We rent loading robots to machine shops by the month and want a six-axis arm of our own to load lathes and milling machines.
Our units come back knocked, wet with coolant and driven by people who had never used one before.

1. Volume: 300 arms a year.
2. Payload: 6 kg of gripper and part, with its centre up to 60 mm ahead of the tool face and 40 mm to the side.
3. Reach: 1,380 mm nominal, within 5 mm, from the upright first axis to the wrist centre.
4. Swing about the first axis: at least 300 degrees.
5. Top speed: at least 190 degrees/s on the first three axes, 300 on the next two and 600 at the tool.
6. It returns to a taught point within 0.05 mm.
7. The last 400 mm, measured back from the tool face, must pass a round opening of 200 mm while it rolls, with nothing outside that can snag.
8. It bolts to our floor plates: four M16 on a 294 mm square. Grippers fit ISO 9409-1-40-4-M6.
9. Mass: 180 kg at most without gripper and cabinet. A workshop crane lifts it.
10. It works at 0 to 40 °C in coolant splash and swarf.
11. If a renter drives any of the first three axes past its end at full speed and load, we want to replace a cheap part, not the structure.
12. It holds its load when power fails, and knows its position when power returns.
13. It plugs into our cabinets, which give 380 V and 220 V for motors and 24 V.
14. Price aim: €13,000 an arm, without the cabinet.
15. The maker is a mid-sized machine builder with turning, milling, sheet metal, welding, painting and assembly. It buys castings, forgings, extrusions, plastics, gears, electronics and standard drives.

---

**What the reach and the load ask of each axis**

1. The links are 170 mm from J1 forward to J2, 570 mm to J3, then 135 mm up and 625 mm forward to the wrist centre. Stretched out, that gives 170 + 570 + √(625² + 135²) = 1,379 mm.

2. I size the drives for the stretched, level arm. The link masses are estimates: upper arm 24 kg, elbow 19, forearm 11, wrist 2.5.

| Axis | Needed at standstill | Drive rated / peak | Motor × ratio, before losses |
|---|---|---|---|
| J2 | 9.81 × (24×0.24 + 19×0.60 + 11×1.02 + 2.5×1.26 + 6×1.37) = 390 N m | 400 / 1,029 | 4.8 × 105 = 504 |
| J3 | 9.81 × (19×0.03 + 11×0.45 + 2.5×0.69 + 6×0.80) = 118 N m | 167 / 412 | 2.4 × 105 = 252 |
| J4, J5 | 58.9 N × 0.165 m + 1.2 = 11 N m | 34 / 74 and 16 / 37 | 51 and 32 |
| J6 | 58.9 N × 0.04 m = 2.4 N m | 3.7 / 12 | 16 |

J1 carries no gravity. Its 1,029 N m peak brings the stretched arm and load, about 50 kg m², to full speed in 0.2 s, not counting the rotor.

**Keeping the shoulder within its torque**

3. The J3 motor sits on the elbow. A parallel link could keep its 5.8 kg at the shoulder and save 5.8 × 9.81 × 0.57 = 32 N m on J2. It would add bars and pivots that wear and get bent, and it would limit how far the arm folds back. The serial arm wins for rental.

4. Base, turret and upper arm are ductile iron, for stiffness. Elbow housing and forearm are aluminium A356. Each extra kilogram at the elbow costs J2 5.6 N m, and only about 10 are left.

5. The upper arm is a closed box with walls of 7 to 9 mm. Two windows let the core out and are closed by steel covers. Six M14 screws on a 100 mm circle tie it to the J2 reducer: 1,029 / (6 × 0.05) = 3.4 kN each at peak.

**Coming back to the same point**

6. J1 to J3 use cycloidal reducers. A planetary gearbox with 3 arc minutes of play would let the wrist wander 1.2 mm at 1,380 mm. J4 to J6 use strain-wave gears, which are small and have almost no play. J1 and J2 use the same reducer and the same type of motor, and the motors of J5 and J6 are alike too, which serves the price.

**A forearm that fits a 200 mm opening**

7. A J5 motor on the tilt axis, outside the fork, would reach at least 40 + 91 = 131 mm from the centre line. The opening allows 100. So both wrist motors lie across the forearm, 234 and 153 mm behind the tilt axis, and drive forward by 20-tooth pulleys and belts under flat covers. The corners sweep 168 mm as the forearm rolls.

8. The J5 belt turns a flat 100:1 gear in one cheek. The J6 belt turns a cross shaft, two mitre gears and a 50:1 gear behind the tool flange. Tilting the wrist also turns the tool slightly, which the controller must cancel.

9. The J4 drive is in the elbow's barrel. Its gear locates a hollow shaft, and a 6914 bearing at the mouth supports it. That bearing's outer ring floats, so the two can't fight over length.

**Leads through six joints**

10. The J1 motor stands on the axis, so the centre is taken. A hollow drive would need a bore for looms of 24 and 15 mm, an offset motor and another gear stage. Instead the looms lie round the pedestal, turn up with 80 mm radius and run back above. A nylon carrier follows at half the speed of J1, with 1.2 mm of room under the turret's ring for swelling.

11. A 28 mm conduit goes round the shoulder and up the side of the upper arm that faces away from the motors. From the barrel on, the leads run inside: loose turns round the J4 shaft, then through its bore.

12. All motors have spring-applied brakes and absolute encoders. A battery board in the base has a spare socket, so a new battery is plugged in before the old one comes out.

**Ends of travel that renters will find**

13. J1 meets a sleeved steel pin, 30 mm thick, on an M20 stud, which bends and is renewed. J2 and J3 meet screwed polyurethane buffers about 1.5 degrees past their travel. The estimate for J2 is 370 J, stopped in about 19 mm at 54 kN, or about 28 MPa on a 50 mm buffer. J3 brings 130 J. At its front a buffer 30 mm long would load the elbow casting with 30 kN, so both ends have the same softer one, 45 mm long, which stops J3 in about 20 mm at 17 kN. The longer buffer costs 16° of forward travel, which ends at 62°. The arm meets its edge first and lies flat on it after 15 mm.

**Making 300 a year**

- Large links, J1 hub and J4 shaft: sand castings. Their patterns cost far less than dies, which 300 a year would not repay. Shapes get 1.2° draft and 3 mm of stock on machined faces.
- Rear cap, side covers, wrist body: A356 sand castings, milled on joints and seats.
- Input gears: 16MnCr5, turned, hobbed and hardened, with run-out for hob and slotting tool.
- Wrist shafts and tool flange: 42CrMo4, turned. Bearing housings, retainers and pulley spacers: C45, turned.
- Pulleys, J4 motor plate and wrist nose: 6061 bar, turned.
- Connector plate, arm covers, motor plates, pulley flanges, rating plate and gasket: laser-cut.
- Loop tray and carrier: moulded PA6, with shapes that open in a plain mould. Loop shoe: PA12 powder printing, because it is a curved duct. Cable guide: turned PA6.
- Bought: reducers, servo motors, belts, mitre gears, bearings, seals, buffers, connectors, the battery board and the ready-made harness.

**Assembly and service**

1. Anchor the base. Fit the tray, the J1 reducer and the loop carrier, with the looms drawn through.
2. Bolt the hub into the turret, lower it on, clip the looms and fit the J1 motor.
3. Fit the J2 reducer and motor, then the upper arm.
4. Build the elbow with its J3 and J4 drives on the bench and bolt it on.
5. Add the forearm, wrist body, J5 gear, shafts, J6 gear and flange.
6. Fit the wrist motors and tension the belts in slots that give 4 mm each way. Close the covers.
7. Grease through the plugged ports and set each zero with a 4 mm gauge in paired notches.

Two M12 threads, on the shoulder and the turret's back, take lifting rings. The lift isn't shown to be sound: the back ring is pulled sideways, so its rating and the arm's balance must be worked out.

**Check against the brief**

| Need | Verdict |
|---|---|
| 300 a year | Not shown: the processes suit it, but machine and assembly hours must be added up |
| 6 kg payload | Met at standstill on J1 and J3 to J6; to be tested on J2, which needs 390 of 400 N m before the harness is counted. Torques in motion are still to be calculated |
| Reach | Met: 1,379 mm, within 1,375 to 1,385 |
| Swing | Met: 336°, against 300 |
| Speed | To be tested. Set to 218, 218, 241, 384, 355 and 688°/s; every motor then runs above its rated speed of about 3,000 rpm: J2 at 218 × 105 / 6 = 3,815, J5 at 355 × 100 / 6 = 5,917. The motors' torque curves must allow this |
| 0.05 mm | To be tested, once the reducers' repeatability is known: one arc minute of lost motion, common in cycloidal ones, is 0.4 mm at full reach |
| 200 mm opening | Met with the wrist straight: 168 mm, leads inside |
| Floor plate, tool face | Met: 18 mm holes on 294 mm; 40 mm circle, M6 |
| 180 kg | Not shown: by estimate the links add up to 168 kg, and the harness adds a few; the arm must be weighed |
| 0 to 40 °C, coolant, swarf | To be tested; joints have O-rings and lip seals, and the turret drains outward. The J1 gap has only a lip, and motors and plugs need protection ratings |
| Overrun | To be tested on J1, J2 and J3's rear stop, after a calculation of their castings and reducers; counts as missed on J3's front stop until a calculation clears the casting, see below |
| Power failure | Brakes and battery fitted; holding to be tested, on J2 at 390 / 105 = 3.7 N m. Position is kept for 5,400 mAh / 0.4 mA = 13,500 h by calculation |
| Cabinet supply | Voltages met: 380 V for J1 to J3, 220 V for J4 to J6, 24 V for the brakes. To be tested: the encoders, which take 5 V and their signals from the cabinet's drives. The buyer must confirm that plugs and drives match |
| €13,000 | Not costed, and open until there are quotes; served by sand casting, shared drives and bought reducers |

Weak spots, all still open:

- J2 has almost no continuous reserve when stretched out, so long stops there should be on the brake. If the weighed links and harness need over 400 N m, they must get lighter or the motor and reducer larger.
- In a full-speed crash on J3's front stop, sharp corners of the casting may yield, even at 17 kN. The housing and reducer need inspection afterwards. Before release, a calculation must show that the casting bears this force without yielding. If it doesn't, the corners need larger radii, which the model doesn't have.
- J4 to J6 have no hard stops; only the controller limits them. J4 needs a stop if the buyer wants its leads safe from overrun.
- The harness has no couplers on its way and is renewed whole; the buyer is to be asked if that will do.
- The conduit at the shoulder and its free loop beside the elbow are exposed to knocks. They need a guard, which isn't in the model yet.

design.py (build123d, millimetres) builds the pieces and their assembly, and ends with product, the parts list, where each made piece names the folder of its shop programs. Its other words: bodies: what moves as one, the first standing still; joins: how the copies of a body hold; joints: a tree, each at 0 in the pose drawn; couples: gears, screws, belts and cables; cables: drawn only; order: each copy with the way it comes from, and how far; show: about six seconds of the product at work; stands: false if it is held, hung or bolted down; mounted: what a wall, door or bench holds; planet: wheels on a carrier; yearly: how many are made in a year; spec: the ratings, loads, sizes and flows of such a product; drives: what moves each axis; tools: tool points with their payload; unit: two parts of one bought reducer or screw. Part 1 of 5:

FILE: design.py
"""Six-axis loading robot, 6 kg at 1380 mm: cycloidal main axes, strain-wave wrist with two belts."""

import math
from collections import namedtuple
from functools import cache

from build123d import *


# ---------------------------------------------------------------- skeleton
# Each link is drawn with -x forward, z up and the motors on the -y side.
SHOULDER_X, SHOULDER_Z = 170, 530  # J2 ahead of J1, and above the floor
UPPER_ARM = 570  # J2 to J3
ELBOW_RISE = 135  # J3 to the line of J4
FOREARM = 625  # along J4 to the wrist centre
FLANGE = 100  # wrist centre to the tool face
POSE = {"J1": -33, "J2": 7, "J3": 3, "J5": 64}  # from the zero marks; positive leans forward and down
TRAVEL = {"J1": (-168, 168), "J2": (-97, 159), "J3": (-142, 62), "J4": (-183, 183), "J5": (-126, 129), "J6": (-360, 360)}
OUTPUT_Y, ARM_FAR = 80, 122  # output faces of J2 and J3; far side of the upper arm
ARM_HUBS, ARM_SWEEP = (156, 121), 2100  # the upper arm's hub diameters; radius of its waisted flanks
J2 = (-SHOULDER_X, SHOULDER_Z)

# ---------------------------------------------------------------- shop sizes
STOCK = 3  # on the machined faces of castings
DRAFT = 1.2
LEAD, TIGHT, SNUG, SPIGOT_PLAY = 0.5, 0.02, 0.01, 0.1  # lead-in chamfer; press fit; seat of a small bearing; play of a spigot in a casting
PITCH = {3: 0.5, 4: 0.7, 5: 0.8, 6: 1, 8: 1.25, 10: 1.5, 12: 1.75, 14: 2, 20: 1.5, 25: 1.5, 70: 2}
TAP_DRILL = {3: 2.5, 4: 3.3, 5: 4.2, 6: 5, 8: 6.8, 10: 8.5, 12: 10.2, 14: 12, 20: 18.5, 25: 23.5}
CLEARANCE = {3: 3.4, 4: 4.5, 5: 5.5, 6: 6.6, 8: 9, 10: 11, 14: 15.5, 16: 18}
CAP_HEAD = {3: (5.5, 2.5), 4: (7, 3), 5: (8.5, 4), 6: (10, 5), 8: (13, 6), 10: (16, 8), 14: (21, 12), 16: (24, 14)}  # ISO 4762: head, key
MARK = 4  # width of the zero marks: at each joint's zero a gauge of this thickness enters a notch in both links
DRILL_POINT, JIG_POINT = 140, 118  # carbide; the high-speed steel drills that make plain blind holes
ADD, CUT, KEEP = Mode.ADD, Mode.SUBTRACT, Mode.INTERSECT


# ---------------------------------------------------------------- work planes, named by the way they look
def top(z, x=0, y=0):
    return Plane((x, y, z), (1, 0, 0), (0, 0, 1))


def under(z, x=0, y=0):
    return Plane((x, y, z), (1, 0, 0), (0, 0, -1))


def near(y, x=0, z=0):
    return Plane((x, y, z), (1, 0, 0), (0, -1, 0))


def far(y, x=0, z=0):
    return Plane((x, y, z), (1, 0, 0), (0, 1, 0))


def front(x, y=0, z=0):
    return Plane((x, y, z), (0, -1, 0), (-1, 0, 0))


def rear(x, y=0, z=0):
    return Plane((x, y, z), (0, 1, 0), (1, 0, 0))


def polar(r, angle):
    return r * math.cos(math.radians(angle)), r * math.sin(math.radians(angle))


def turned(plane, angle, r=0):
    """The plane, turned about its normal and then moved along its own x."""
    return Plane(plane.location * Rot(0, 0, angle) * Pos(r, 0, 0))


def circle_of(count, d, start=0):
    return [polar(d / 2, start + k * 360 / count) for k in range(count)]


def corners(w, h):
    return [(w / 2, h / 2), (-w / 2, h / 2), (-w / 2, -h / 2), (w / 2, -h / 2)]


def hexagon(flats):
    return outline(*circle_of(6, flats / math.cos(math.radians(30))))


def lean(height):
    """What a drafted wall loses over that height."""
    return height * math.tan(math.radians(DRAFT))


# ---------------------------------------------------------------- sketches and features
def outline(*points):
    """A closed sketch through (x, y) corners; a third number is the corner's radius."""
    with BuildSketch(mode=Mode.PRIVATE) as sketch:
        Polygon(*[p[:2] for p in points], align=None)
        for x, y, r in (p for p in points if len(p) > 2):
            fillet(sketch.vertices().sort_by_distance((x, y, 0))[0], r)
    face = sketch.sketch.face()
    return face if face.normal_at().Z > 0 else -face


def oblong(w, h, r, x=0, y=0):
    return outline(*[(x + u, y + v, r) if r else (x + u, y + v) for u, v in corners(w, h)])


def disc(d, x=0, y=0):
    return Face(Wire.make_circle(d / 2, top(0, x, y)))


def stadium(length, d, x=0, y=0):
    with BuildSketch(mode=Mode.PRIVATE) as sketch:
        with Locations((x, y)):
            SlotCenterToCenter(length, d)
    return sketch.sketch.face()


def pad(sketch, plane, height, mode=ADD, draft=0):
    """Extrudes a sketch from a work plane; a negative height goes into it."""
    return extrude(plane * sketch, abs(height), dir=plane.z_dir * math.copysign(1, height), taper=draft, mode=mode)


def spin(profile, plane=Plane.XY, mode=ADD):
    """Revolves (diameter, height) corners about the plane's normal; a third number is the corner's radius."""
    half = Plane(plane.origin, plane.x_dir, -plane.y_dir) * outline(*[(p[0] / 2, *p[1:]) for p in profile])
    return revolve(half, Axis(plane.origin, plane.z_dir), mode=mode)


def pad_both(sketch, near_side, far_side, mode=ADD):
    """Extrudes an (x, z) sketch to both sides of the parting plane y = 0, with draft."""
    for height in (near_side, -far_side):
        pad(sketch, near(0), height, mode, DRAFT)


def rod(d, start, end, plane=Plane.XY, mode=ADD, bore=0):
    return spin([(bore, start), (d, start), (d, end), (bore, end)], plane, mode)


def chamfered(*profile):
    """A turned profile of (diameter, height) corners; a third number is the corner's chamfer."""
    out = []
    for before, here, after in zip(profile[-1:] + profile[:-1], profile, profile[1:] + profile[:1]):
        if len(here) == 2:
            out.append(here)
            continue
        for other in (before, after):
            share = here[2] / math.hypot((other[0] - here[0]) / 2, other[1] - here[1])
            out.append((here[0] + (other[0] - here[0]) * share, here[1] + (other[1] - here[1]) * share))
    return out


# Machined features. Each lies on a work plane that looks out of the metal; the programs cut from the same numbers.
Flat = namedtuple("Flat", "plane w h r above", defaults=(0, STOCK + 3))  # a faced rectangle
Seat = namedtuple("Seat", "plane d depth lead inner above", defaults=(0, 0, 0, STOCK + 3))  # a round seat, or a ring round a spigot
Holes = namedtuple("Holes", "plane spots kind d depth through above", defaults=(False, 0))  # kind: drill, tap, ream, spot
Notch = namedtuple("Notch", "plane length depth")  # a zero mark along the plane's x


def tapped(plane, spots, m, depth, through=False):
    return Holes(plane, spots, "tap", m, depth, through)


def drilled(plane, spots, d, depth):
    return Holes(plane, spots, "drill", d, depth, True)


def blind(plane, spots, d, depth):
    return Holes(plane, spots, "drill", d, depth)


def reamed(plane, spots, d, depth, through=False):
    return Holes(plane, spots, "ream", d, depth, through)


def spot_faced(plane, spots, d, depth=0, above=0):
    return Holes(plane, spots, "spot", d, depth, False, above)


def pilot_hole(holes):
    """Diameter and full depth of the drill that goes first."""
    if holes.kind == "tap":
        return TAP_DRILL[holes.d], holes.depth + (0.5 if holes.through else 2.5 * PITCH[holes.d])
    if holes.kind == "ream":
        return holes.d - 0.2, holes.depth + 0.5
    return holes.d, holes.depth + 0.5 * holes.through


def places(holes, lift=0):
    return [holes.plane.location * Pos(x, y, lift) for x, y in holes.spots]


def machine(*features):
    """Cuts flats, seats, notches and holes from the part being built."""
    for f in features:
        if isinstance(f, Flat):
            pad(oblong(f.w, f.h, f.r), f.plane, f.above, CUT)
        elif isinstance(f, Seat):
            wall = [(f.d, -f.lead), (f.d + 2 * f.lead, 0), (f.d + 2 * f.lead, f.above)] if f.lead else [(f.d, f.above)]
            spin([(f.inner, -f.depth), (f.d, -f.depth), *wall, (f.inner, f.above)], f.plane, CUT)
        elif isinstance(f, Notch):
            pad(stadium(f.length, MARK, f.length / 2), f.plane.offset(1), -f.depth - 1, CUT)
        else:
            d, depth = pilot_hole(f)
            angle = JIG_POINT if f.kind == "drill" and not f.through else DRILL_POINT
            point = 0 if f.kind == "spot" else d / 2 / math.tan(math.radians(angle / 2))
            wall = [(f.d, -f.depth), (d, -f.depth)] if d != f.d else []
            tool = spin([(0, f.above), (f.d, f.above), *wall, (d, -depth), (0, -depth - point)], mode=Mode.PRIVATE)
            with Locations(*places(f)):
                add(tool, mode=CUT)


def key_seat(key, d, z, mode=CUT):
    """The slot for a (width, length, depth) key in a shaft along z, on its +x side."""
    pad(stadium(key[1] - key[0], key[0]), Plane((d / 2 - key[2], 0, z), (0, 0, 1), (1, 0, 0)), key[2] + 1, mode)


def keyway_top(key, d):
    return d / 2 + key[0] - key[2] + 0.2


def keyway(key, d, start, end):
    """The groove for that key in a hub."""
    pad(oblong(keyway_top(key, d), key[0], 0, keyway_top(key, d) / 2), top(start), end - start, CUT)


def flank(module, teeth, backlash, over, shift=0):
    """(radius, half angle) along one flank of a 20 degree involute tooth, from root to tip."""
    pitch = module * teeth / 2
    base, root, tip = pitch * math.cos(math.radians(20)), pitch + (shift - 1.25) * module, pitch + (shift + 1) * module + over
    roll = lambda r: math.tan(a := math.acos(min(base / r, 1))) - a
    low = max(base, root)
    radii = [root] * (root < base) + [low + (tip - low) * k / 4 for k in range(5)]
    thick = module * (math.pi / 2 + 2 * shift * math.tan(math.radians(20))) - backlash
    return [(r, math.degrees(thick / (2 * pitch) + roll(pitch) - roll(r))) for r in radii]


def spur(module, teeth, backlash, shift, over=0):
    """The outline of a spur gear, one tooth on +x; over: how far the flanks run past the blank."""
    side, edges = flank(module, teeth, backlash, over, shift), []
    for k in range(teeth):
        mid, step = 360 * k / teeth, 360 / teeth
        up, down = ([Vector(polar(r, mid + way * a)) for r, a in side[::-way]] for way in (-1, 1))
        land = Edge.make_three_point_arc(up[-1], polar(side[-1][0], mid), down[0])
        root = Edge.make_three_point_arc(down[-1], polar(side[0][0], mid + step / 2), polar(side[0][0], mid + step - side[0][1]))
        edges += [Edge.make_spline(up), land, Edge.make_spline(down), root]
    return Face(Wire(edges))


def blend(part, radius, test):
    """Rounds the edges of the part being built whose box passes the test."""
    fillet([e for e in part.edges() if test(e.bounding_box())], radius)


def level(axis, value):
    return lambda box: abs(getattr(box.min, axis) - value) < 0.01 and abs(getattr(box.max, axis) - value) < 0.01


# ---------------------------------------------------------------- main drives
# Two-stage cycloidal reducers. Depths from the output face: case front, both faces of the case flange, case back, whole length.
Cycloid = namedtuple("Cycloid", "output pilot flange depths case_circle case_screw out_circle out_screw dowel module")
RV40 = Cycloid(140, 160, 190, (8, 24, 48, 72, 76), 175, 8, 100, 14, 8, 1.25)
RV20 = Cycloid(105, 124, 145, (8, 20, 40, 62, 65), 135, 6, 72, 10, 6, 0.8)
PINION_TEETH, CRANK_TEETH, RING_PINS = 15, 39, 40  # 1 + 40 x 39 / 15 = 105 : 1
GEAR_FACE, GEAR_SUNK, BACKLASH, SHIFT = 12, 3, 0.06, 0.3
CASE_SCREWS, PILOT_DEPTH, OUT_RECESS, PLAY = 16, 10, 6, 0.03
CORD = 2.5  # O-rings
# 130 frame servo face: 110 pilot, four holes on 145, shaft 22
FRAME, FRAME_PILOT, FRAME_THICK, MAIN_SHAFT, MAIN_SHAFT_LENGTH = 130, 110, 12, 22, 45
FRAME_SPOTS = circle_of(4, 145, 45)
MAIN_KEY, J4_KEY, WRIST_KEY = (6, 25, 3.5), (5, 14, 3), (2, 8, 1.2)  # DIN 6885: width, length, depth in the shaft
INPUT_SLEEVE, INPUT_SEAL, SEAL_WIDTH, INPUT_BORE = 35, 52, 7, 44
MOTOR_RECESS = 5


def case_spots(rv):
    return circle_of(CASE_SCREWS, rv.case_circle, 180 / CASE_SCREWS)


def out_spots(rv):
    """Two groups of three, between the crank gears."""
    return [polar(rv.out_circle / 2, side + a) for side in (90, 270) for a in (-36, 0, 36)]


def dowel_spot(rv):
    return 0, 0.3 * rv.out_circle


def crank_offset(rv):
    return rv.module * (PINION_TEETH + CRANK_TEETH) / 2


def case_seat(rv, plane):
    """Clearance well, pilot and bolt circle for a reducer's case."""
    return Seat(plane, rv.pilot - 6, rv.depths[4] - rv.depths[2] + 2), Seat(plane, rv.pilot, PILOT_DEPTH, LEAD), tapped(plane, case_spots(rv), rv.case_screw, 2 * rv.case_screw + 5)


def motor_seat(plane):
    """Pilot, seal bore, shaft passage and screw holes for a 130 frame motor."""
    floor = plane.offset(-MOTOR_RECESS)
    return Seat(plane, FRAME_PILOT, MOTOR_RECESS, LEAD), Seat(floor, INPUT_SEAL, SEAL_WIDTH + 1, LEAD), Seat(floor, INPUT_BORE, 22), tapped(plane, FRAME_SPOTS, 8, 15)


# ---------------------------------------------------------------- overrun stops
# Diameter, height, thread and length of the stud. The J1 pin is met on its side, bends in a crash and is renewed.
# J2 and J3 run into polyurethane buffers on cast lugs. At full speed and load, with rotor and gravity, J2 brings 370 J: 19 mm and 54 kN.
# J3 brings 130 J: 20 mm and 17 kN at either end.
Stop = namedtuple("Stop", "d height thread stud")
J1_PIN, J2_BUFFER = Stop(30, 42, 20, 24), Stop(50, 45, 10, 16)
J3_REAR = J3_FRONT = Stop(40, 45, 8, 12)
FRONT_TURN, FRONT_PRESS = 16, 15  # the arm meets the front buffer of J3 at its edge; so many degrees further it lies flat on it and has pressed it in so far
OVERRUN = 1.5  # from each end of J2 and J3 to its buffer; the forward one of J3 is through its stroke before the forearm reaches the shoulder
BUFFER_Y = 98  # the middle of the upper arm's flanks
J2_REACHES, J3_REACHES = (190, 135), (135, 82)  # from the joint along the upper arm to its rear and its front buffer


def flank_centre():
    """Of the arc that is the arm's rear flank, tangent to both hubs."""
    low, high = (ARM_SWEEP + d / 2 for d in ARM_HUBS)
    z = (low**2 - high**2 + UPPER_ARM**2) / (2 * UPPER_ARM)
    return Vector(math.sqrt(low**2 - z**2), z)


def buffer_seat(arm, side, z, buffer):
    """The seat of a buffer that the rear (1) or front (-1) flank just meets, z along the upper arm; arm: where that lies at the stop."""
    centre = flank_centre()
    slope = math.asin((centre.Y - z) / ARM_SWEEP)
    x = centre.X - ARM_SWEEP * math.cos(slope) - lean(ARM_FAR + STOCK - BUFFER_Y)
    face = Plane((side * x, BUFFER_Y, z), (-math.sin(slope), 0, side * math.cos(slope)), (-side * math.cos(slope), lean(1), -math.sin(slope)))
    return Plane(arm * face.offset(-buffer.height).location)


def lug_side(seat, y):
    """Looks to the near side from that y; its x runs along the buffer's seat, its y out of it."""
    return Plane(seat.origin + seat.y_dir * (y - seat.origin.Y) / seat.y_dir.Y, seat.x_dir, (0, -1, 0))


def stud_hole(seat, buffer, through=False):
    return tapped(seat, [(0, 0)], buffer.thread, buffer.stud + 3, through)


# ---------------------------------------------------------------- harness
MAIN_LEAD, SMALL_LEAD, SIGNAL_LEAD = 9, 5.5, 4.5  # power of J1 to J3; power with brake of J4 to J6; an encoder, or a brake of J1 to J3
POWER_LOOM, SIGNAL_LOOM = 24, 15  # through J1: three main, three small and three brake leads; six encoder leads
CONDUIT, SLEEVE = 28, 22  # round the shoulder, and on to the elbow: all leads of J3 to J6
J3_LOOM, CAP_LOOM, WRIST_LOOM = 14, 18, 13  # the leads of J3; of J4 to J6; of J5 and J6
CLAMP_BAND, CLAMP_TAB, CLAMP_WIDTH = 1.5, 3, 15  # P-clips
SQUEEZE = 0.6  # of a loom in its clip or grommet, and of a grommet in its hole
# Grommets: the loom, the hole and the wall that they fit, and their lips
Grommet = namedtuple("Grommet", "loom hole wall lip")
LIP_THICK = 2


def clamp_offset(d):
    """From a P-clip's screw to its ring."""
    return d / 2 + 7


def clamp_ring(d):
    """The middle of a P-clip's ring."""
    return -clamp_offset(d), 0, d / 2 + CLAMP_BAND


def clamp_pair(seat):
    """The clips of the power and the encoder loom, back to back under one screw."""
    return seat * Rot(0, 0, 180), seat * Pos(0, 0, CLAMP_TAB)


# ---------------------------------------------------------------- base
FOOT, FOOT_THICK, FOOT_CORNER, ANCHOR_PITCH = 340, 18, 16, 294
DRUM, DRUM_TOP, BASE_WALL, BASE_FLOOR = 333, 245, 7, 12
BOX_END, BOX_WIDTH, BOX_TOP = 262, 226, 196
BOX_MID = (FOOT_THICK + BOX_TOP) / 2
BOX_MOUTH = (184, 136)
J1_OUTPUT_Z = 233
PEDESTAL, PEDESTAL_TOP = 202, J1_OUTPUT_Z - RV40.depths[2]
STOP_RADIUS, STOP_BLOCK, STOP_SPAN = 192, 44, (177, 203)  # block for the J1 stop pin at the back
BASE_CLAMP_RADIUS, BASE_CLAMP_ANGLE = 123, 70  # start of the harness loop round the pedestal
TRAY_SPAN, TRAY_SCREW_RADIUS = (84, 282), 125  # where the loop lies on the floor
TRAY_SPOTS = [polar(TRAY_SCREW_RADIUS, angle) for angle in (TRAY_SPAN[0] + 7, TRAY_SPAN[1] - 7)]
J1_MARK_ANGLE, J1_MARK_RADIUS = 200, 159

BASE_SOLE = Flat(under(0), FOOT + 4, FOOT + 4)
ANCHOR_HOLES = drilled(top(FOOT_THICK), corners(ANCHOR_PITCH, ANCHOR_PITCH), CLEARANCE[16], FOOT_THICK + STOCK)
DRUM_RIM = Seat(top(DRUM_TOP), DRUM, inner=DRUM - 40)
PEDESTAL_FACE = Seat(top(PEDESTAL_TOP), PEDESTAL + 4, inner=140)
J1_WELL, J1_PILOT, J1_CASE_HOLES = case_seat(RV40, top(PEDESTAL_TOP))
J1_DRAIN = tapped(top(PEDESTAL_TOP - J1_WELL.depth), [(0, 45), (0, -45)], 10, 12, True)  # tooling holes, plugged
J1_OUTLET = tapped(rear(PEDESTAL / 2, z=PEDESTAL_TOP - J1_WELL.depth + 8), [(0, 0)], 10, (PEDESTAL - J1_WELL.d) / 2 + 1, True)  # grease outlet, reached through the box
BOX_FACE = Flat(rear(BOX_END, z=BOX_MID), BOX_WIDTH + 4, BOX_TOP - FOOT_THICK + 4)
PLATE_SPOTS = [(y, z) for y in (-101, 0, 101) for z in (-77, 77)]
BOX_HOLES = tapped(BOX_FACE.plane, PLATE_SPOTS, 5, 10)
BASE_CLAMP_HOLE = tapped(top(BASE_FLOOR), [polar(BASE_CLAMP_RADIUS, BASE_CLAMP_ANGLE)], 5, BASE_FLOOR, True)
TRAY_HOLES = tapped(top(BASE_FLOOR), TRAY_SPOTS, 4, BASE_FLOOR, True)
BASE_EARTH_HOLE = tapped(top(BASE_FLOOR), [polar(136, -20)], 4, BASE_FLOOR, True)
BASE_DRAIN = blind(far(FOOT / 2, z=FOOT_THICK / 2), [(0, 0)], 10, 26)  # from the floor of the cable room
FOOT_HOLE = tapped(front(-FOOT / 2, z=FOOT_THICK / 2), [(0, 0)], 8, 10.5)  # for the earth strap to the floor, plugged
FOOT_BOSS, FOOT_BOSS_RADIUS = (9, 24), 154  # over that hole in the cable room, up to the top of the foot: length and width; its inner face
STOP_FACE = Seat(top(STOP_SPAN[1], STOP_RADIUS), STOP_BLOCK + 2)
STOP_HOLE = tapped(STOP_FACE.plane, [(0, 0)], J1_PIN.thread, STOP_SPAN[1] - STOP_SPAN[0], True)
BASE_MARK = Notch(turned(top(DRUM_TOP), J1_MARK_ANGLE, J1_MARK_RADIUS), 6, 3)


@cache
def base_skin():
    with BuildPart() as skin:
        pad(oblong(BOX_END + 20, BOX_WIDTH, 0, BOX_END / 2 + 10), top(FOOT_THICK), BOX_TOP - FOOT_THICK, draft=DRAFT)
        fillet(skin.edges().filter_by(Axis.X).group_by(Axis.Z)[-1], 8)
        split(bisect_by=rear(BOX_END + STOCK), keep=Keep.BOTTOM)
        spin([(0, FOOT_THICK), (DRUM, FOOT_THICK), (DRUM - 2 * lean(DRUM_TOP - FOOT_THICK), DRUM_TOP + STOCK), (0, DRUM_TOP + STOCK)])
        blend(skin, 4, lambda e: 100 < e.min.X and e.max.X < DRUM / 2 and e.max.Z > FOOT_THICK + 1 and e.max.Z < BOX_TOP + 1)
        pad(oblong(FOOT, FOOT, FOOT_CORNER), top(FOOT_THICK), -FOOT_THICK - STOCK, draft=DRAFT)
        spin([(0, 1), (FOOT - 1, 1), (FOOT - 1, FOOT_THICK), (DRUM, FOOT_THICK, 2.9), (DRUM - 0.4, FOOT_THICK + 4), (0, FOOT_THICK + 4)])  # fillet round the drum
        pad(stadium(STOP_BLOCK, STOP_BLOCK, STOP_RADIUS - STOP_BLOCK / 2), top(BOX_TOP - 2), STOP_SPAN[1] + STOCK - BOX_TOP + 2, draft=3)
    return skin.part


@cache
def base_casting():
    bore, well = DRUM - 2 * BASE_WALL, J1_WELL.d - 2 * STOCK
    well_floor, roof = PEDESTAL_TOP - J1_WELL.depth + STOCK, PEDESTAL_TOP - J1_WELL.depth - J1_DRAIN.depth
    with BuildPart() as casting:
        add(base_skin())
        # the cable room round the pedestal, and the hollow under it
        spin([(PEDESTAL - 10, BASE_FLOOR, 5), (bore, BASE_FLOOR, 5), (bore - 2 * lean(DRUM_TOP), DRUM_TOP + 9), (0, DRUM_TOP + 9), (0, well_floor), (well, well_floor, 4),
              (well, PEDESTAL_TOP + STOCK), (PEDESTAL, PEDESTAL_TOP + STOCK), (PEDESTAL, PEDESTAL_TOP - 24, 6), (PEDESTAL - 26, PEDESTAL_TOP - 42, 10)], mode=CUT)
        spin([(0, -9), (PEDESTAL - 24, -9), (PEDESTAL - 44, roof, 12), (0, roof)], mode=CUT)
        pad(oblong(*FOOT_BOSS, 3, -FOOT_BOSS_RADIUS - FOOT_BOSS[0] / 2), top(BASE_FLOOR - 1), FOOT_THICK - BASE_FLOOR + 1, draft=DRAFT)
        # the inside of the connector box
        inside = rear(BOX_END - 15, z=BOX_MID + 1)
        pad(oblong(BOX_WIDTH - 24, BOX_TOP - FOOT_THICK - 18, 8), inside, 116 - inside.origin.X, CUT)
        pad(oblong(*BOX_MOUTH, 10), BOX_FACE.plane.offset(-16), 30, CUT)
        pad(stadium(12, STOP_BLOCK, STOP_RADIUS - 6), top(BOX_TOP - 4), STOP_SPAN[0] - BOX_TOP + 4, draft=3)
    return casting.part


def make_base():
    with BuildPart() as base:
        add(base_casting())
        machine(BASE_SOLE, ANCHOR_HOLES, BASE_CLAMP_HOLE, TRAY_HOLES, BASE_EARTH_HOLE, BASE_DRAIN, FOOT_HOLE)
        machine(DRUM_RIM, BASE_MARK, STOP_FACE, STOP_HOLE, PEDESTAL_FACE, J1_WELL, J1_PILOT, J1_CASE_HOLES, J1_DRAIN, J1_OUTLET)
        machine(BOX_FACE, BOX_HOLES)
    return base.part


# The guide of the J1 loop: both looms are laid down in a tray on the floor, turn up through a shoe and run back in the trough of its carrier.
# They take the carrier along at half the speed of J1; it slides on the pedestal's face, round the reducer's flange, with room to swell under the turret's ring
TROUGH, TROUGH_WALL, TROUGH_RIM, TROUGH_DRAFT = (206, 305), 3, 24, 0.6  # inside and outside diameter of all three
CHANNEL = (TROUGH[0] + 2 * TROUGH_WALL, TROUGH[1] - 2 * TROUGH_WALL)
LOOP_RADII, LOOP_BEND, LOOP_ROOM = (136, 115), 80, 0.5  # power and encoder loom about J1; radius of their half turn; play under them
LOOP_RATIO, LOOP_MID = 0.5, BASE_FLOOR + TROUGH_WALL + LOOP_ROOM + POWER_LOOM / 2 + LOOP_BEND
SHOE_RADII = (LOOP_BEND - POWER_LOOM / 2 - LOOP_ROOM, LOOP_BEND + POWER_LOOM / 2 + 2)  # inside and outside the half turn
SHOE_ANGLE, SHOE_BACK, SHOE_LIP = 196, 40, 18  # its middle at J1's zero; from there back to the centre of the half turn, and forward again to its lips
SHOE_FOOT, SHOE_LUG = 43, (57, 8)  # its lower end; reach and thickness of its lug
CARRIER_BORE, CARRIER_BOTTOM, CARRIER_TOP, CARRIER_WINDOW = RV40.flange + 1.2, LOOP_MID + SHOE_RADII[0] - TROUGH_WALL, 239.8, 70
SHOE_SPOTS, SHOE_NUT = [(108, 47), (131, 47)], (4, 7, 3.2)  # ISO 4032: thread, flats, height; they sit in pockets of the lug
SHOE_HOLES = drilled(top(CARRIER_BOTTOM + TROUGH_WALL), SHOE_SPOTS, CLEARANCE[SHOE_NUT[0]], TROUGH_WALL + SHOE_LUG[1])
SHOE_NUT_SEATS = [under(CARRIER_BOTTOM - SHOE_LUG[1] + SHOE_NUT[2], *spot) for spot in SHOE_SPOTS]
TRAY_SLEEVE, TRAY_SLEEVE_FLANGE = (4.3, 6), (10, 0.8)  # steel sleeves take the preload of the tray's screws: bore and outside; their flange


def drafted(d, z, root, side):
    """A corner of a moulded wall that has that diameter at its root; side: 1 where the diameter grows from there, -1 where it falls."""
    return d + 2 * side * abs(z - root) * math.tan(math.radians(TROUGH_DRAFT)), z


def channel(bottom, corner=()):
    """The room for the looms over a floor, or through it if there is no corner radius."""
    floor = bottom + TROUGH_WALL * len(corner)
    return [(*drafted(CHANNEL[0], floor, bottom, -1), *corner), (*drafted(CHANNEL[1], floor, bottom, 1), *corner), drafted(CHANNEL[1], DRUM_TOP, bottom, 1), drafted(CHANNEL[0], DRUM_TOP, bottom, -1)]


def make_loop_tray():
    rim = BASE_FLOOR + TROUGH_RIM
    with BuildPart() as tray:
        spin([(TROUGH[0], BASE_FLOOR), (TROUGH[1], BASE_FLOOR), (*drafted(TROUGH[1], rim, BASE_FLOOR, -1), 1), (*drafted(TROUGH[0], rim, BASE_FLOOR, 1), 1)])
        spin(channel(BASE_FLOOR, [1.5]), mode=CUT)
        pad(outline((0, 0), *(polar(TROUGH[1], angle) for angle in (TRAY_SPAN[1], 0, TRAY_SPAN[0]))), top(rim), -TROUGH_RIM, CUT, 3)
        machine(drilled(top(BASE_FLOOR + TROUGH_WALL), TRAY_SPOTS, CLEARANCE[TRAY_SLEEVE[1]], TROUGH_WALL))
    return tray.part


def carrier_window():
    """Where the looms come up through the floor."""
    with BuildPart(mode=Mode.PRIVATE) as window:
        spin(channel(CARRIER_BOTTOM))
        side = [(-SHOE_BACK, CARRIER_BOTTOM), (CARRIER_WINDOW - SHOE_BACK, CARRIER_BOTTOM), (CARRIER_WINDOW - SHOE_BACK + 1, CARRIER_BOTTOM + 6), (-SHOE_BACK - 12, CARRIER_BOTTOM + 6), (-SHOE_BACK - 0.1, CARRIER_BOTTOM + 1)]  # with a lead-in for the looms
        pad(outline(*side), rear(0), TROUGH[1], KEEP)
    return window.part


def make_loop_carrier():
    """Its window lies on +x."""
    rim, ledge = CARRIER_BOTTOM + TROUGH_RIM, PEDESTAL_TOP + TROUGH_WALL
    with BuildPart() as carrier:
        spin([(CARRIER_BORE, PEDESTAL_TOP), (*drafted(TROUGH[0], PEDESTAL_TOP, CARRIER_BOTTOM, -1), 0.5), (TROUGH[0], CARRIER_BOTTOM), (TROUGH[1], CARRIER_BOTTOM), (*drafted(TROUGH[1], rim, CARRIER_BOTTOM, -1), 1),
              (CHANNEL[1], rim), (CHANNEL[0], CARRIER_TOP), drafted(TROUGH[0], CARRIER_TOP, ledge, 1), (TROUGH[0], ledge, 1.5), (CARRIER_BORE, ledge)])
        spin(channel(CARRIER_BOTTOM, [1.5]), mode=CUT)
        add(carrier_window(), mode=CUT)
        machine(SHOE_HOLES)
    return carrier.part


def half_turn(wall):
    """The way of the looms, with that wall round it."""
    with BuildPart(mode=Mode.PRIVATE) as way:
        rod(2 * (SHOE_RADII[1] + wall), 0, TROUGH[1], rear(0, -SHOE_BACK, LOOP_MID), bore=2 * (SHOE_RADII[0] - wall))
        if wall:
            pad(oblong(TROUGH[1], SHOE_LUG[0], 0, TROUGH[1] / 2, SHOE_LUG[0] / 2), top(CARRIER_BOTTOM), -SHOE_LUG[1])
        rod(CHANNEL[1] + 2 * wall, SHOE_FOOT, CARRIER_BOTTOM, mode=KEEP, bore=CHANNEL[0] - 2 * wall)
        split(bisect_by=far(SHOE_LIP - SHOE_BACK), keep=Keep.TOP)
    return way.part


def make_loop_shoe():
    with BuildPart() as shoe:
        add(half_turn(TROUGH_WALL))
        add(half_turn(0), mode=CUT)
        machine(SHOE_HOLES)
        for seat in SHOE_NUT_SEATS:
            pad(hexagon(SHOE_NUT[1] + 0.2), seat, SHOE_NUT[2], CUT)
    return shoe.part


# Connector plate with its gasket; u runs along the base's y, v up from the middle of the box.
PLATE, PLATE_THICK, GASKET_THICK, GASKET_SQUEEZED = (216, 170), 4, 1.5, 1.25
SOCKET_SPOTS = [(-50, 30), (-50, -36)]  # motor power above, encoders below
SOCKET, SOCKET_WINDOW, SOCKET_PITCH = (113, 43, 64), (82, 35), (103, 32)  # bulkhead housing of size 16 B
BOARD, BOARD_THICK, BOARD_AT, BOARD_PITCH = (64, 56), 1.6, (50, 30), (56, 48)
BOARD_CORNER, BOARD_SOCKETS = 2, [(-12, 16), (12, 16), (-3, -16)]  # battery, spare battery, encoders
BATTERY_AT, BATTERY_PITCH = (50, -36), 62
STANDOFF, STANDOFF_LENGTH, STANDOFF_THREAD = 4.2, 8, 5.5
SOCKET_HOLES = tapped(top(PLATE_THICK), [(u + a, v + b) for u, v in SOCKET_SPOTS for a, b in corners(*SOCKET_PITCH)], 4, PLATE_THICK, True)
STANDOFF_HOLES = reamed(top(PLATE_THICK), [(BOARD_AT[0] + a, BOARD_AT[1] + b) for a, b in corners(*BOARD_PITCH)] + [(BATTERY_AT[0] + s * BATTERY_PITCH / 2, BATTERY_AT[1]) for s in (1, -1)], STANDOFF, PLATE_THICK, True)
EARTH_HOLE = tapped(top(PLATE_THICK), [(-50, -3)], 4, PLATE_THICK, True)


@cache
def connector_plate_blank():
    with BuildPart() as blank:
        pad(oblong(*PLATE, 8), top(0), PLATE_THICK)
        for spot in SOCKET_SPOTS:
            pad(oblong(*SOCKET_WINDOW, 3, *spot), top(0), PLATE_THICK, CUT)
        machine(drilled(top(PLATE_THICK), PLATE_SPOTS, CLEARANCE[5], PLATE_THICK))
    return blank.part


def make_connector_plate():
    with BuildPart() as plate:
        add(connector_plate_blank())
        machine(SOCKET_HOLES, STANDOFF_HOLES, EARTH_HOLE)
    return plate.part


def make_plate_gasket():
    with BuildPart() as gasket:
        pad(oblong(*PLATE, 8), top(0), GASKET_THICK)
        pad(oblong(*BOX_MOUTH, 10), top(0), GASKET_THICK, CUT)
        machine(drilled(top(GASKET_THICK), PLATE_SPOTS, CLEARANCE[5], GASKET_THICK))
    return gasket.part


def make_battery_board():
    with BuildPart() as board:
        pad(oblong(*BOARD, BOARD_CORNER), top(0), BOARD_THICK)
        machine(drilled(top(BOARD_THICK), corners(*BOARD_PITCH), 3.2, BOARD_THICK))
    return board.part


# ---------------------------------------------------------------- J1 hub; z = 0 on the reducer's output face
HUB, HUB_FLANGE, HUB_SHOULDER, HUB_TOP, HUB_GRIP = 164, 204, 8, 71, 25
HUB_SPOTS = circle_of(12, 186, 15)
HUB_PROFILE = chamfered((INPUT_BORE, 0, LEAD), (RV40.output, 0), (RV40.output, -OUT_RECESS, LEAD), (HUB_FLANGE, -OUT_RECESS, 1), (HUB_FLANGE, HUB_SHOULDER, 1), (HUB - SPIGOT_PLAY, HUB_SHOULDER),
                        (HUB - SPIGOT_PLAY, HUB_TOP, 1), (FRAME_PILOT, HUB_TOP, LEAD), (FRAME_PILOT, HUB_TOP - MOTOR_RECESS), (INPUT_SEAL, HUB_TOP - MOTOR_RECESS, LEAD),
                        (INPUT_SEAL, HUB_TOP - MOTOR_RECESS - SEAL_WIDTH - 1), (INPUT_BORE, HUB_TOP - MOTOR_RECESS - SEAL_WIDTH - 1))
HUB_BOLT_HOLES = drilled(under(0), out_spots(RV40), CLEARANCE[14], HUB_GRIP + 1)
HUB_BOLT_SEATS = spot_faced(top(HUB_TOP), out_spots(RV40), 23, HUB_TOP - HUB_GRIP)
HUB_FLANGE_HOLES = drilled(under(-OUT_RECESS), HUB_SPOTS, CLEARANCE[8], OUT_RECESS + HUB_SHOULDER)
HUB_MOTOR_HOLES = tapped(top(HUB_TOP), FRAME_SPOTS, 8, 15)
J1_INLET = tapped(rear(HUB / 2, z=46), [(0, 0)], 10, 14)  # grease inlet, reached in the open turret
J1_INLET_WAY = drilled(J1_INLET.plane, [(0, 0)], 6, (HUB - INPUT_BORE) / 2)
HUB_DOWEL = reamed(under(0), [(0, -dowel_spot(RV40)[1])], RV40.dowel, 11)


def make_j1_hub():
    with BuildPart() as hub:
        spin(HUB_PROFILE)
        machine(HUB_BOLT_SEATS, HUB_BOLT_HOLES, HUB_FLANGE_HOLES, HUB_MOTOR_HOLES, HUB_DOWEL, J1_INLET, J1_INLET_WAY)
    return hub.part


# ---------------------------------------------------------------- turret
RIM, RIM_BOTTOM, RIM_TOP, TURRET_FLOOR = 356, 248, 261, 258
SKIRT, SKIRT_BOTTOM = (330, 342), 243  # a lip under the rim covers the gap to the base
TURRET, TURRET_FLATS, TURRET_WALL, TURRET_CORNER = 336, 252, 8, 20
CHIN_START, CHIN_TOP, CHIN_REACH = 319, 476, 94
HORN = [(16, 480, 4), (19, 448, 10), (120, 376, 30), (200, 345)]  # top edge of the near wall, going back
SCOOP, FAR_WALL_TOP = 260, 394
BOSS, BOSS_NEAR, BOSS_FAR, MOTOR_STEP, BOSS_RING = 216, -4, 66, 180, (198, -12)
CHEEK_NEAR, CHEEK_FAR, CHEEK_BACK = 36, 52, -92
J2_MOTOR_Y = -22  # J2 motor face
RATING_PAD, RATING_AT, RATING_PLATE = (136, 90), (4, -141, 366), (130, 84, 1)
BACK_BLOCK = (186, 120, 350)  # reach, width, top
DOG_WIDTH, DOG_LUG, DOG_TIP = 34, 188, 209
FAR_NOTCH = [(32, FAR_WALL_TOP + 1), (52, 360, 20), (200, 360), (200, FAR_WALL_TOP + 1)]  # in the far wall, so that the conduit leaves under the arm's lowest place
SHELF, SHELF_RIB = (56, 12), 16  # under the rear buffer of J2: width and thickness; its rib
BUFFER_WALL, BUFFER_POCKET = 16, 54  # behind the front one; from its middle down to the floor of its pocket
J2_RIB, J2_RIB_X, J2_LUG_Z = (18, 36), 39, 133  # on the upper arm's near face
CHIN_PAD, CHIN_PAD_Y, CHIN_PAD_REACH, CHIN_LAG = Stop(20, 15, 6, 10), 56, 124, 5  # a soft pad on the chin, which that rib meets so many degrees into the front buffer
HARNESS_ANGLE, HARNESS_PAD, HARNESS_PAD_AT = 36, (48, 20), (146, 312)  # for the clips that hold the J1 looms over their grommets; its radius and height
FLOOR_GROMMETS = [Grommet(loom, hole, TURRET_FLOOR - RIM_BOTTOM, lip) for loom, hole, lip in ((POWER_LOOM, 30, 36), (SIGNAL_LOOM, 20, 24))]
TURRET_CLAMP_AT, DRAIN_ANGLES = (-78, 356), (60, 120)  # on the far side
LIFT_PAD, LIFT_ANGLE, LIFT_Y, LIFT_Z = 28, 67.5, 14, 322  # seats for two M12 lifting rings, on the shoulder and the back block

HUB_FACE = Seat(under(J1_OUTPUT_Z + HUB_SHOULDER), HUB_FLANGE + 12, inner=HUB - 20)
HUB_BORE = Seat(HUB_FACE.plane, HUB, 24, LEAD)
HUB_HOLES = tapped(HUB_FACE.plane, HUB_SPOTS, 8, 21, True)
J2_MOTOR_FACE = Seat(near(J2_MOTOR_Y, *J2), MOTOR_STEP + 2, inner=FRAME_PILOT - 20)
J2_MOTOR_PILOT, J2_SEAL_BORE, J2_PASSAGE, J2_MOTOR_HOLES = motor_seat(J2_MOTOR_FACE.plane)
J2_CASE_Y = OUTPUT_Y - RV40.depths[2]
J2_CASE_BORE = Seat(far(BOSS_FAR, *J2), RV40.flange + 4, BOSS_FAR - J2_CASE_Y, inner=RV40.pilot - 20, above=1)
J2_WELL, J2_PILOT, J2_CASE_HOLES = case_seat(RV40, far(J2_CASE_Y, *J2))
J2_GREASE = tapped(Plane((J2[0], J2_CASE_Y - 22, J2[1] + BOSS / 2), z_dir=(0, 0, 1)), [(0, 0)], 10, BOSS / 2 - J2_WELL.d / 2 + 1, True)
RATING_FACE = Flat(near(RATING_AT[1], *RATING_AT[::2]), RATING_PAD[0] + 4, RATING_PAD[1] + 4)
RATING_SPOTS = corners(RATING_PLATE[0] - 14, RATING_PLATE[1] - 14)
RATING_HOLES = tapped(RATING_FACE.plane, RATING_SPOTS, 3, 7)
BACK_FACE = Flat(rear(BACK_BLOCK[0], z=(RIM_BOTTOM + BACK_BLOCK[2]) / 2), BACK_BLOCK[1] + 4, BACK_BLOCK[2] - RIM_BOTTOM + 4)
BLOCK_HOLES = [blind(looking(side * BACK_BLOCK[1] / 2, BACK_BLOCK[0] - 14, 296), [(0, 0)], 8, 20) for looking, side in ((near, -1), (far, 1))]
DOG_HOLE = drilled(near(-DOG_WIDTH / 2), [(12 - DOG_TIP, RIM_BOTTOM - 10)], 6.6, DOG_WIDTH)
J2_STOPS = [Pos(J2[0], 0, J2[1]) * Rot(0, -end - over, 0) for end, over in zip(TRAVEL["J2"], (-OVERRUN, OVERRUN))]  # the upper arm at its rear and its front stop
J2_SEATS = [buffer_seat(arm, side, reach, J2_BUFFER) for arm, side, reach in zip(J2_STOPS, (1, -1), J2_REACHES)]
CHIN_SEAT = Plane(J2_STOPS[1] * Rot(0, -CHIN_LAG, 0) * Pos(J2_RIB_X - J2_RIB[0] / 2 - CHIN_PAD.height, CHIN_PAD_Y, CHIN_PAD_REACH) * Rot(0, 90, 0))
J2_BUFFER_HOLES = [*(stud_hole(seat, J2_BUFFER) for seat in J2_SEATS), stud_hole(CHIN_SEAT, CHIN_PAD)]
DRAIN_HOLES = [blind(Plane(Rot(0, 0, angle) * rear(RIM / 2, z=TURRET_FLOOR - 2.5).location), [(0, 0)], 8, 54) for angle in DRAIN_ANGLES]  # from the floor out through the rim, past the base
HARNESS_SEAT = Plane(Rot(0, 0, HARNESS_ANGLE) * front(HARNESS_PAD_AT[0], z=HARNESS_PAD_AT[1]).location)
HARNESS_TAP_WAY = blind(Plane(Rot(0, 0, HARNESS_ANGLE) * rear(TURRET / 2, z=HARNESS_PAD_AT[1]).location), [(0, 0)], CLEARANCE[5], 10)  # the clips' thread is cut from outside, through the far wall
HARNESS_CLAMP_HOLE = tapped(HARNESS_TAP_WAY.plane, [(0, 0)], 5, TURRET / 2 - HARNESS_PAD_AT[0], True)
HARNESS_CLAMPS = clamp_pair(HARNESS_SEAT.location)
GROMMET_SPOTS = [tuple((clamp * Pos(clamp_ring(g.loom))).position)[:2] for clamp, g in zip(HARNESS_CLAMPS, FLOOR_GROMMETS)]
HARNESS_HOLES = [Seat(under(RIM_BOTTOM, *spot), g.hole, g.wall + 0.5, LEAD, above=1) for spot, g in zip(GROMMET_SPOTS, FLOOR_GROMMETS)]
TURRET_CLAMP_HOLE = tapped(far(TURRET_FLATS / 2, *TURRET_CLAMP_AT), [(0, 0)], 5, TURRET_WALL, True)
SHOULDER_LIFT = tapped(Plane(Pos(J2[0], LIFT_Y, J2[1]) * Rot(0, 90 - LIFT_ANGLE, 0)).offset(BOSS / 2 + 1.5), [(0, 0)], 12, 20)
BACK_LIFT = tapped(rear(BACK_BLOCK[0], z=LIFT_Z), [(0, 0)], 12, BACK_BLOCK[0] - TURRET / 2 + TURRET_WALL, True)
TURRET_MARK = Notch(turned(under(SKIRT_BOTTOM), -J1_MARK_ANGLE, J1_MARK_RADIUS), RIM / 2 + 3 - J1_MARK_RADIUS, RIM_BOTTOM + 3 - SKIRT_BOTTOM)
SHOULDER_MARK = Notch(turned(far(BOSS_FAR, *J2), -90, BOSS / 2 - 6), 9, 3)


def turret_bowl(inset, bottom, cheek):
    """The round body with its two flats, and the chin that leans forward under the shoulder."""
    with BuildSketch(mode=Mode.PRIVATE) as sketch:
        Circle(TURRET / 2 - inset)
        Rectangle(TURRET + 10, TURRET_FLATS - 2 * inset, mode=KEEP)
        fillet(sketch.vertices().filter_by(lambda v: abs(v.Y) > 1), TURRET_CORNER - inset)
    plan = sketch.sketch.face()
    with BuildPart(mode=Mode.PRIVATE) as bowl:
        extrude(top(CHIN_START) * plan, math.hypot(CHIN_REACH, CHIN_TOP - CHIN_START), dir=(-CHIN_REACH, 0, CHIN_TOP - CHIN_START))
        split(bisect_by=far(cheek), keep=Keep.BOTTOM)
        pad(plan, top(bottom), HORN[0][1] + 20 - bottom)
    return bowl.part


@cache
def turret_skin():
    with BuildPart() as skin:
        add(turret_bowl(0, RIM_BOTTOM, CHEEK_FAR))
        spin([(0, RIM_BOTTOM), (RIM, RIM_BOTTOM), (RIM, RIM_TOP, 5), (TURRET_FLATS - 20, RIM_TOP + 8), (0, RIM_TOP + 8)])
        blend(skin, 4, lambda e: RIM_TOP < e.min.Z and e.max.Z < RIM_TOP + 8 and max(-e.min.X, e.max.X) < TURRET / 2 + 1 and e.size.Y < TURRET_FLATS + 1)
        pad(oblong(*RATING_PAD, 10), near(1 - TURRET_FLATS / 2, *RATING_AT[::2]), 1 + STOCK - RATING_AT[1] - TURRET_FLATS / 2, draft=3)
        blend(skin, 4, lambda e: level("Y", -TURRET_FLATS / 2)(e) and abs(e.center().X - RATING_AT[0]) < RATING_PAD[0] / 2 and abs(e.center().Z - RATING_AT[2]) < RATING_PAD[1] / 2)
        pad_both(outline((140, RIM_BOTTOM + 1), (BACK_BLOCK[0] + STOCK, RIM_BOTTOM + 1), (BACK_BLOCK[0] + STOCK, BACK_BLOCK[2], 8), (140, BACK_BLOCK[2] + 12)), BACK_BLOCK[1] / 2, BACK_BLOCK[1] / 2)
        for looking, side in ((near, -1), (far, 1)):
            pad(oblong(16, 30, 4), looking(side * BACK_BLOCK[1] / 2, BACK_BLOCK[0] - 14, BACK_BLOCK[2] - 24), -10, CUT, 5)
        dog = outline((-160, RIM_BOTTOM + 1), (-160, RIM_TOP + 20), (-DOG_LUG, RIM_TOP + 18, 14), (-DOG_LUG, RIM_BOTTOM, 2), (-DOG_TIP, RIM_BOTTOM, 3), (-DOG_TIP, RIM_BOTTOM - 20, 8), (-171, RIM_BOTTOM - 20, 4), (-171, RIM_BOTTOM + 1))
        pad_both(dog, DOG_WIDTH / 2, DOG_WIDTH / 2)
        # the far wall runs forward to the front buffer
        pad(outline((SHELF[0] / 2 + 3, 2), (-SHELF[0] / 2 - 3, 2), (-SHELF[0] / 2 - 24, -40), (SHELF[0] / 2 + 3, -40)), lug_side(J2_SEATS[1], 0), -TURRET_FLATS / 2, draft=DRAFT)
    return skin.part


@cache
def shoulder_boss():
    with BuildPart() as boss:
        spin([(0, J2_MOTOR_Y - STOCK), (MOTOR_STEP - 2, J2_MOTOR_Y - STOCK), (MOTOR_STEP, BOSS_RING[1], 3), (BOSS_RING[0] - 1, BOSS_RING[1], 3), (BOSS_RING[0], BOSS_NEAR, 3), (BOSS, BOSS_NEAR, 4), (BOSS - 2 * lean(BOSS_FAR), BOSS_FAR, 4), (0, BOSS_FAR)], far(0, *J2))
        pad(disc(LIFT_PAD), SHOULDER_LIFT.plane, -8)
    return boss.part


def buffer_shelf():
    """For the rear buffer of J2: on the far wall, over a rib that stands on the floor and the hub's ring."""
    seat, edge, half = J2_SEATS[0], BUFFER_Y - J2_BUFFER.d / 2 - 2, SHELF[0] / 2
    with BuildPart(mode=Mode.PRIVATE) as shelf:
        pad(outline((half, 0, 2), (-half, 0, 2), (-half, -SHELF[1], 2), (0, -2 * SHELF[1] - 4), (half, -SHELF[1], 2)), lug_side(seat, edge), edge - TURRET_FLATS / 2, draft=DRAFT)
        wall, crown = TURRET_FLATS / 2 - 1, seat.origin.Z - SHELF[1]
        pad(outline((HUB / 2 + 4, TURRET_FLOOR - 1), (wall, TURRET_FLOOR - 1), (wall, crown), (edge + 1, crown), (HUB / 2 + 4, CHIN_START)), rear(seat.origin.X - 2 - SHELF_RIB / 2), SHELF_RIB)
    return shelf.part

def buffer_wall():
    """For the front buffer of J2: from the cheek to the far wall, with the floor of its pocket."""
    low, half = -BUFFER_POCKET - TURRET_WALL, SHELF[0] / 2
    with BuildPart(mode=Mode.PRIVATE) as wall:
        pad(outline((low, 60), (low, -TURRET_WALL, 6), (-half - 10, -TURRET_WALL, 6), (-half, -BUFFER_WALL, 6), (2 * half, -BUFFER_WALL), (2 * half, 60)), lug_side(J2_SEATS[1], CHEEK_FAR - 1), CHEEK_FAR - TURRET_FLATS / 2)
        add(turret_skin(), mode=KEEP)
        split(bisect_by=top(FAR_WALL_TOP), keep=Keep.BOTTOM)
    return wall.part


@cache
def turret_casting():
    with BuildPart() as casting:
        add(turret_skin())
        add(turret_bowl(TURRET_WALL, TURRET_FLOOR, CHEEK_NEAR), mode=CUT)
        add(buffer_wall())
        pad(oblong(2 * BUFFER_POCKET, 84, 4), J2_SEATS[1], 80, CUT)
        # the top edge of the walls, the scoop under the J2 motor, and room for the upper arm
        pad(outline((-100, HORN[0][1]), *HORN, (200, 600), (-100, 600)), near(200), 400, CUT)
        pad(oblong(400, 200, 0, -100), top(HORN[0][1]), 40, CUT)
        pad(disc(SCOOP), near(BOSS_NEAR, *J2), 200, CUT)
        pad(oblong(400, 200, 0, 0, CHEEK_FAR + 100), top(FAR_WALL_TOP), 200, CUT)
        pad(outline(*FAR_NOTCH), near(TURRET_FLATS / 2 + 1), TURRET_FLATS / 2 - BACK_BLOCK[1] / 2 - 4, CUT)
        add(buffer_shelf())
        pad(oblong(*HARNESS_PAD, 4), HARNESS_SEAT, HARNESS_PAD_AT[0] - TURRET / 2 + TURRET_WALL / 2)
        # cheek, with a rib at its back
        cheek = outline((CHEEK_BACK, TURRET_FLOOR - 1), (CHEEK_BACK, SHOULDER_Z), (-200, SHOULDER_Z), (-200, 420), (-155, CHIN_START), (-155, TURRET_FLOOR - 1))
        pad(cheek, near(CHEEK_FAR), CHEEK_FAR - CHEEK_NEAR)
        pad(oblong(12, CHEEK_NEAR - BOSS_NEAR, 0, CHEEK_BACK - 6, (CHEEK_NEAR + BOSS_NEAR) / 2 + 1), top(TURRET_FLOOR - 1), SHOULDER_Z - 50 - TURRET_FLOOR)
        add(shoulder_boss())
        # the lug of the pad on the chin
        pad(outline((22, 0), (-15, 0, 2), (-24, -9, 4), (-20, -18, 4), (22, -18)), lug_side(CHIN_SEAT, CHEEK_NEAR + 2), CHEEK_NEAR + 2 - CHIN_PAD_Y - CHIN_PAD.d / 2)
        pad(disc(CHIN_PAD.d + 4), CHIN_SEAT, CHIN_PAD.height, CUT)
        spin([(INPUT_BORE - 8, J2_MOTOR_Y - 9), (INPUT_BORE - 8, J2_CASE_Y - J2_WELL.depth + STOCK), (J2_WELL.d - 2 * STOCK, J2_CASE_Y - J2_WELL.depth + STOCK, 4), (J2_WELL.d - 2 * STOCK, J2_CASE_Y + STOCK),
              (J2_CASE_BORE.d - 2 * STOCK, J2_CASE_Y + STOCK, 4), (J2_CASE_BORE.d - 2 * STOCK, BOSS_FAR + 1), (0, BOSS_FAR + 1), (0, J2_MOTOR_Y - 9)], far(0, *J2), CUT)
        spin([(SKIRT[0], RIM_BOTTOM + 1), (SKIRT[0], SKIRT_BOTTOM, 2), (SKIRT[1], SKIRT_BOTTOM, 2), (SKIRT[1], RIM_BOTTOM + 1)])
        # the ring that takes the J1 hub
        rod(HUB_FLANGE + 6, HUB_FACE.plane.origin.Z - STOCK, HUB_FACE.plane.origin.Z + HUB_HOLES.depth)
        rod(HUB - 2 * STOCK, J1_OUTPUT_Z, TURRET_FLOOR + 20, mode=CUT)
    return casting.part


def make_turret():
    with BuildPart() as turret:
        add(turret_casting())
        machine(HUB_FACE, HUB_BORE, HUB_HOLES, *HARNESS_HOLES, BACK_FACE, TURRET_MARK)
        machine(J2_MOTOR_FACE, J2_MOTOR_PILOT, J2_SEAL_BORE, J2_PASSAGE, J2_MOTOR_HOLES, RATING_FACE, RATING_HOLES)
        machine(J2_CASE_BORE, J2_WELL, J2_PILOT, J2_CASE_HOLES, J2_GREASE, SHOULDER_MARK)
        machine(*BLOCK_HOLES, *DRAIN_HOLES, DOG_HOLE, *J2_BUFFER_HOLES, HARNESS_TAP_WAY, HARNESS_CLAMP_HOLE, TURRET_CLAMP_HOLE, SHOULDER_LIFT, BACK_LIFT)
    return turret.part


def make_rating_plate():
    with BuildPart() as plate:
        pad(oblong(*RATING_PLATE[:2], 9), top(0), RATING_PLATE[2])
        machine(drilled(top(RATING_PLATE[2]), RATING_SPOTS, CLEARANCE[3], RATING_PLATE[2]))
    return plate.part


# ---------------------------------------------------------------- upper arm, a closed box; z runs from J2 to J3
ARM_NEAR, ARM_WALL, ARM_WEB = OUTPUT_Y - OUT_RECESS, 8, 9
ARM_BOLT_SEATS = (104, 98)
ARM_RELIEFS, RELIEF_DEPTH = (34, 24), 8  # at J2 and J3
ARM_WINDOW, ARM_WINDOWS = (34, 36), (180, 400)  # for the core's prints, in the far wall: between centres and width; places
ARM_COVER, COVER_THICK = (60, 100), 3
COVER_SPOTS = corners(2 * clamp_offset(CONDUIT), 82)
J2_LUG_Y, J3_LUG_Z = 68, UPPER_ARM - 131
ARM_RIM = Flat(far(ARM_FAR, z=(UPPER_ARM + ARM_HUBS[1] / 2 - ARM_HUBS[0] / 2) / 2), ARM_HUBS[0] + 4, UPPER_ARM + sum(ARM_HUBS) / 2 + 4)
COVER_HOLES = tapped(far(ARM_FAR), [(x, v - z) for z in ARM_WINDOWS for x, v in COVER_SPOTS], 5, ARM_WALL, True)
ARM_MARKS = Notch(turned(near(J2_LUG_Y), 90, J2_LUG_Z - 22), 44, 3), Notch(turned(near(ARM_NEAR, z=UPPER_ARM), -90, 80), 24, 2)
ArmHub = namedtuple("ArmHub", "recess holes seats dowel grease")


def arm_hub(rv, z, seat_y, relief):
    face = near(OUTPUT_Y, z=z)
    return ArmHub(Seat(near(ARM_NEAR, z=z), rv.output, OUT_RECESS, LEAD, relief - 4, 1), drilled(face, out_spots(rv), CLEARANCE[rv.out_screw], seat_y + STOCK - OUTPUT_Y),
                  spot_faced(far(seat_y + STOCK, z=z), out_spots(rv), CAP_HEAD[rv.out_screw][0] + 2, STOCK), reamed(face, [(0, -dowel_spot(rv)[1])], rv.dowel, 11),
                  tapped(far(seat_y + STOCK, z=z), [(0, 0)], 10, seat_y + STOCK - OUTPUT_Y - RELIEF_DEPTH, True))


SHOULDER_HUB, ELBOW_HUB = arm_hub(RV40, 0, ARM_BOLT_SEATS[0], ARM_RELIEFS[0]), arm_hub(RV20, UPPER_ARM, ARM_BOLT_SEATS[1], ARM_RELIEFS[1])


def arm_outline(inset):
    """Both hubs, joined by hollow flanks."""
    centre = flank_centre()
    a, b = (centre + (hub - centre).normalized() * (ARM_SWEEP + inset) for hub in (Vector(0, 0), Vector(0, UPPER_ARM)))
    waist = centre.X - ARM_SWEEP - inset
    with BuildSketch(mode=Mode.PRIVATE) as sketch:
        with BuildLine():
            ThreePointArc(a, (waist, centre.Y), b)
            ThreePointArc(b, (0, UPPER_ARM + ARM_HUBS[1] / 2 - inset), (-b.X, b.Y))
            ThreePointArc((-b.X, b.Y), (-waist, centre.Y), (-a.X, a.Y))
            ThreePointArc((-a.X, a.Y), (0, inset - ARM_HUBS[0] / 2), a)
        make_face()
    return sketch.sketch.face()


def arm_relief(d, z):
    """Room for the screw in the input gear's tip."""
    pad(disc(d), far(ARM_NEAR, z=z), OUT_RECESS + RELIEF_DEPTH, CUT, 5)


@cache
def upper_arm_skin():
    with BuildPart() as skin:
        pad(arm_outline(0), near(ARM_FAR + STOCK), ARM_FAR + STOCK - ARM_NEAR, draft=DRAFT)
        blend(skin, 5, level("Y", ARM_NEAR))
        # lugs on the near face; the tall one meets the pad on the chin
        pad(oblong(74, 38, 5, 12), near(ARM_NEAR + 1, z=J2_LUG_Z), ARM_NEAR + 1 - J2_LUG_Y, draft=8)
        pad(oblong(*J2_RIB, 3, J2_RIB_X), near(ARM_NEAR, z=J2_LUG_Z), ARM_NEAR - CHEEK_FAR - 3, draft=2)
        pad(oblong(56, 36, 5), near(ARM_NEAR + 1, z=J3_LUG_Z), 7, draft=4)
        blend(skin, 2, lambda e: e.size.Y < 0.1 and e.diagonal < 60 and abs(e.center().Z - J3_LUG_Z) < 20)
    return skin.part


@cache
def upper_arm_casting():
    rim, web, wall = ARM_FAR + STOCK, ARM_NEAR + ARM_WEB, ARM_FAR - ARM_WALL
    with BuildSketch() as room:
        add(arm_outline(ARM_WALL))
        for d, z in zip(ARM_HUBS, (0, UPPER_ARM)):
            add(oblong(d, d / 2, 0, 0, z + math.copysign(d / 4, z - 1)), mode=CUT)
            add(disc(d, 0, z), mode=CUT)
        fillet(room.vertices().filter_by(lambda v: abs(v.X) > 1), 8)
    with BuildPart() as casting:
        add(upper_arm_skin())
        # the hollow, its windows, and a well for the screws of each hub
        pad(room.sketch.face(), near(wall), wall - web, CUT)
        blend(casting, 4, lambda e: level("Y", web)(e) or level("Y", wall)(e))
        for z in ARM_WINDOWS:
            pad(stadium(*ARM_WINDOW), turned(near(rim, z=z), 90), rim - wall, CUT)
        for d, z, seat_y, relief in zip(ARM_HUBS, (0, UPPER_ARM), ARM_BOLT_SEATS, ARM_RELIEFS):
            spin([(0, seat_y + STOCK), (d - 2 * ARM_WALL - 2, seat_y + STOCK, 3), (d - 2 * ARM_WALL, rim), (0, rim)], far(0, z=z), CUT)
            arm_relief(relief, z)
    return casting.part


def make_upper_arm():
    with BuildPart() as arm:
        add(upper_arm_casting())
        machine(*SHOULDER_HUB, *ELBOW_HUB, *ARM_MARKS)
        machine(ARM_RIM, COVER_HOLES)
    return arm.part


def make_arm_cover():
    with BuildPart() as cover:
        pad(oblong(*ARM_COVER, 9), top(0), COVER_THICK)
        machine(drilled(top(COVER_THICK), COVER_SPOTS, CLEARANCE[5], COVER_THICK))
    return cover.part


# ---------------------------------------------------------------- input gears; z = 0 on the motor's face
J3_MOTOR_Y = -50
SLEEVE_START, SLEEVE_END = 5, 54
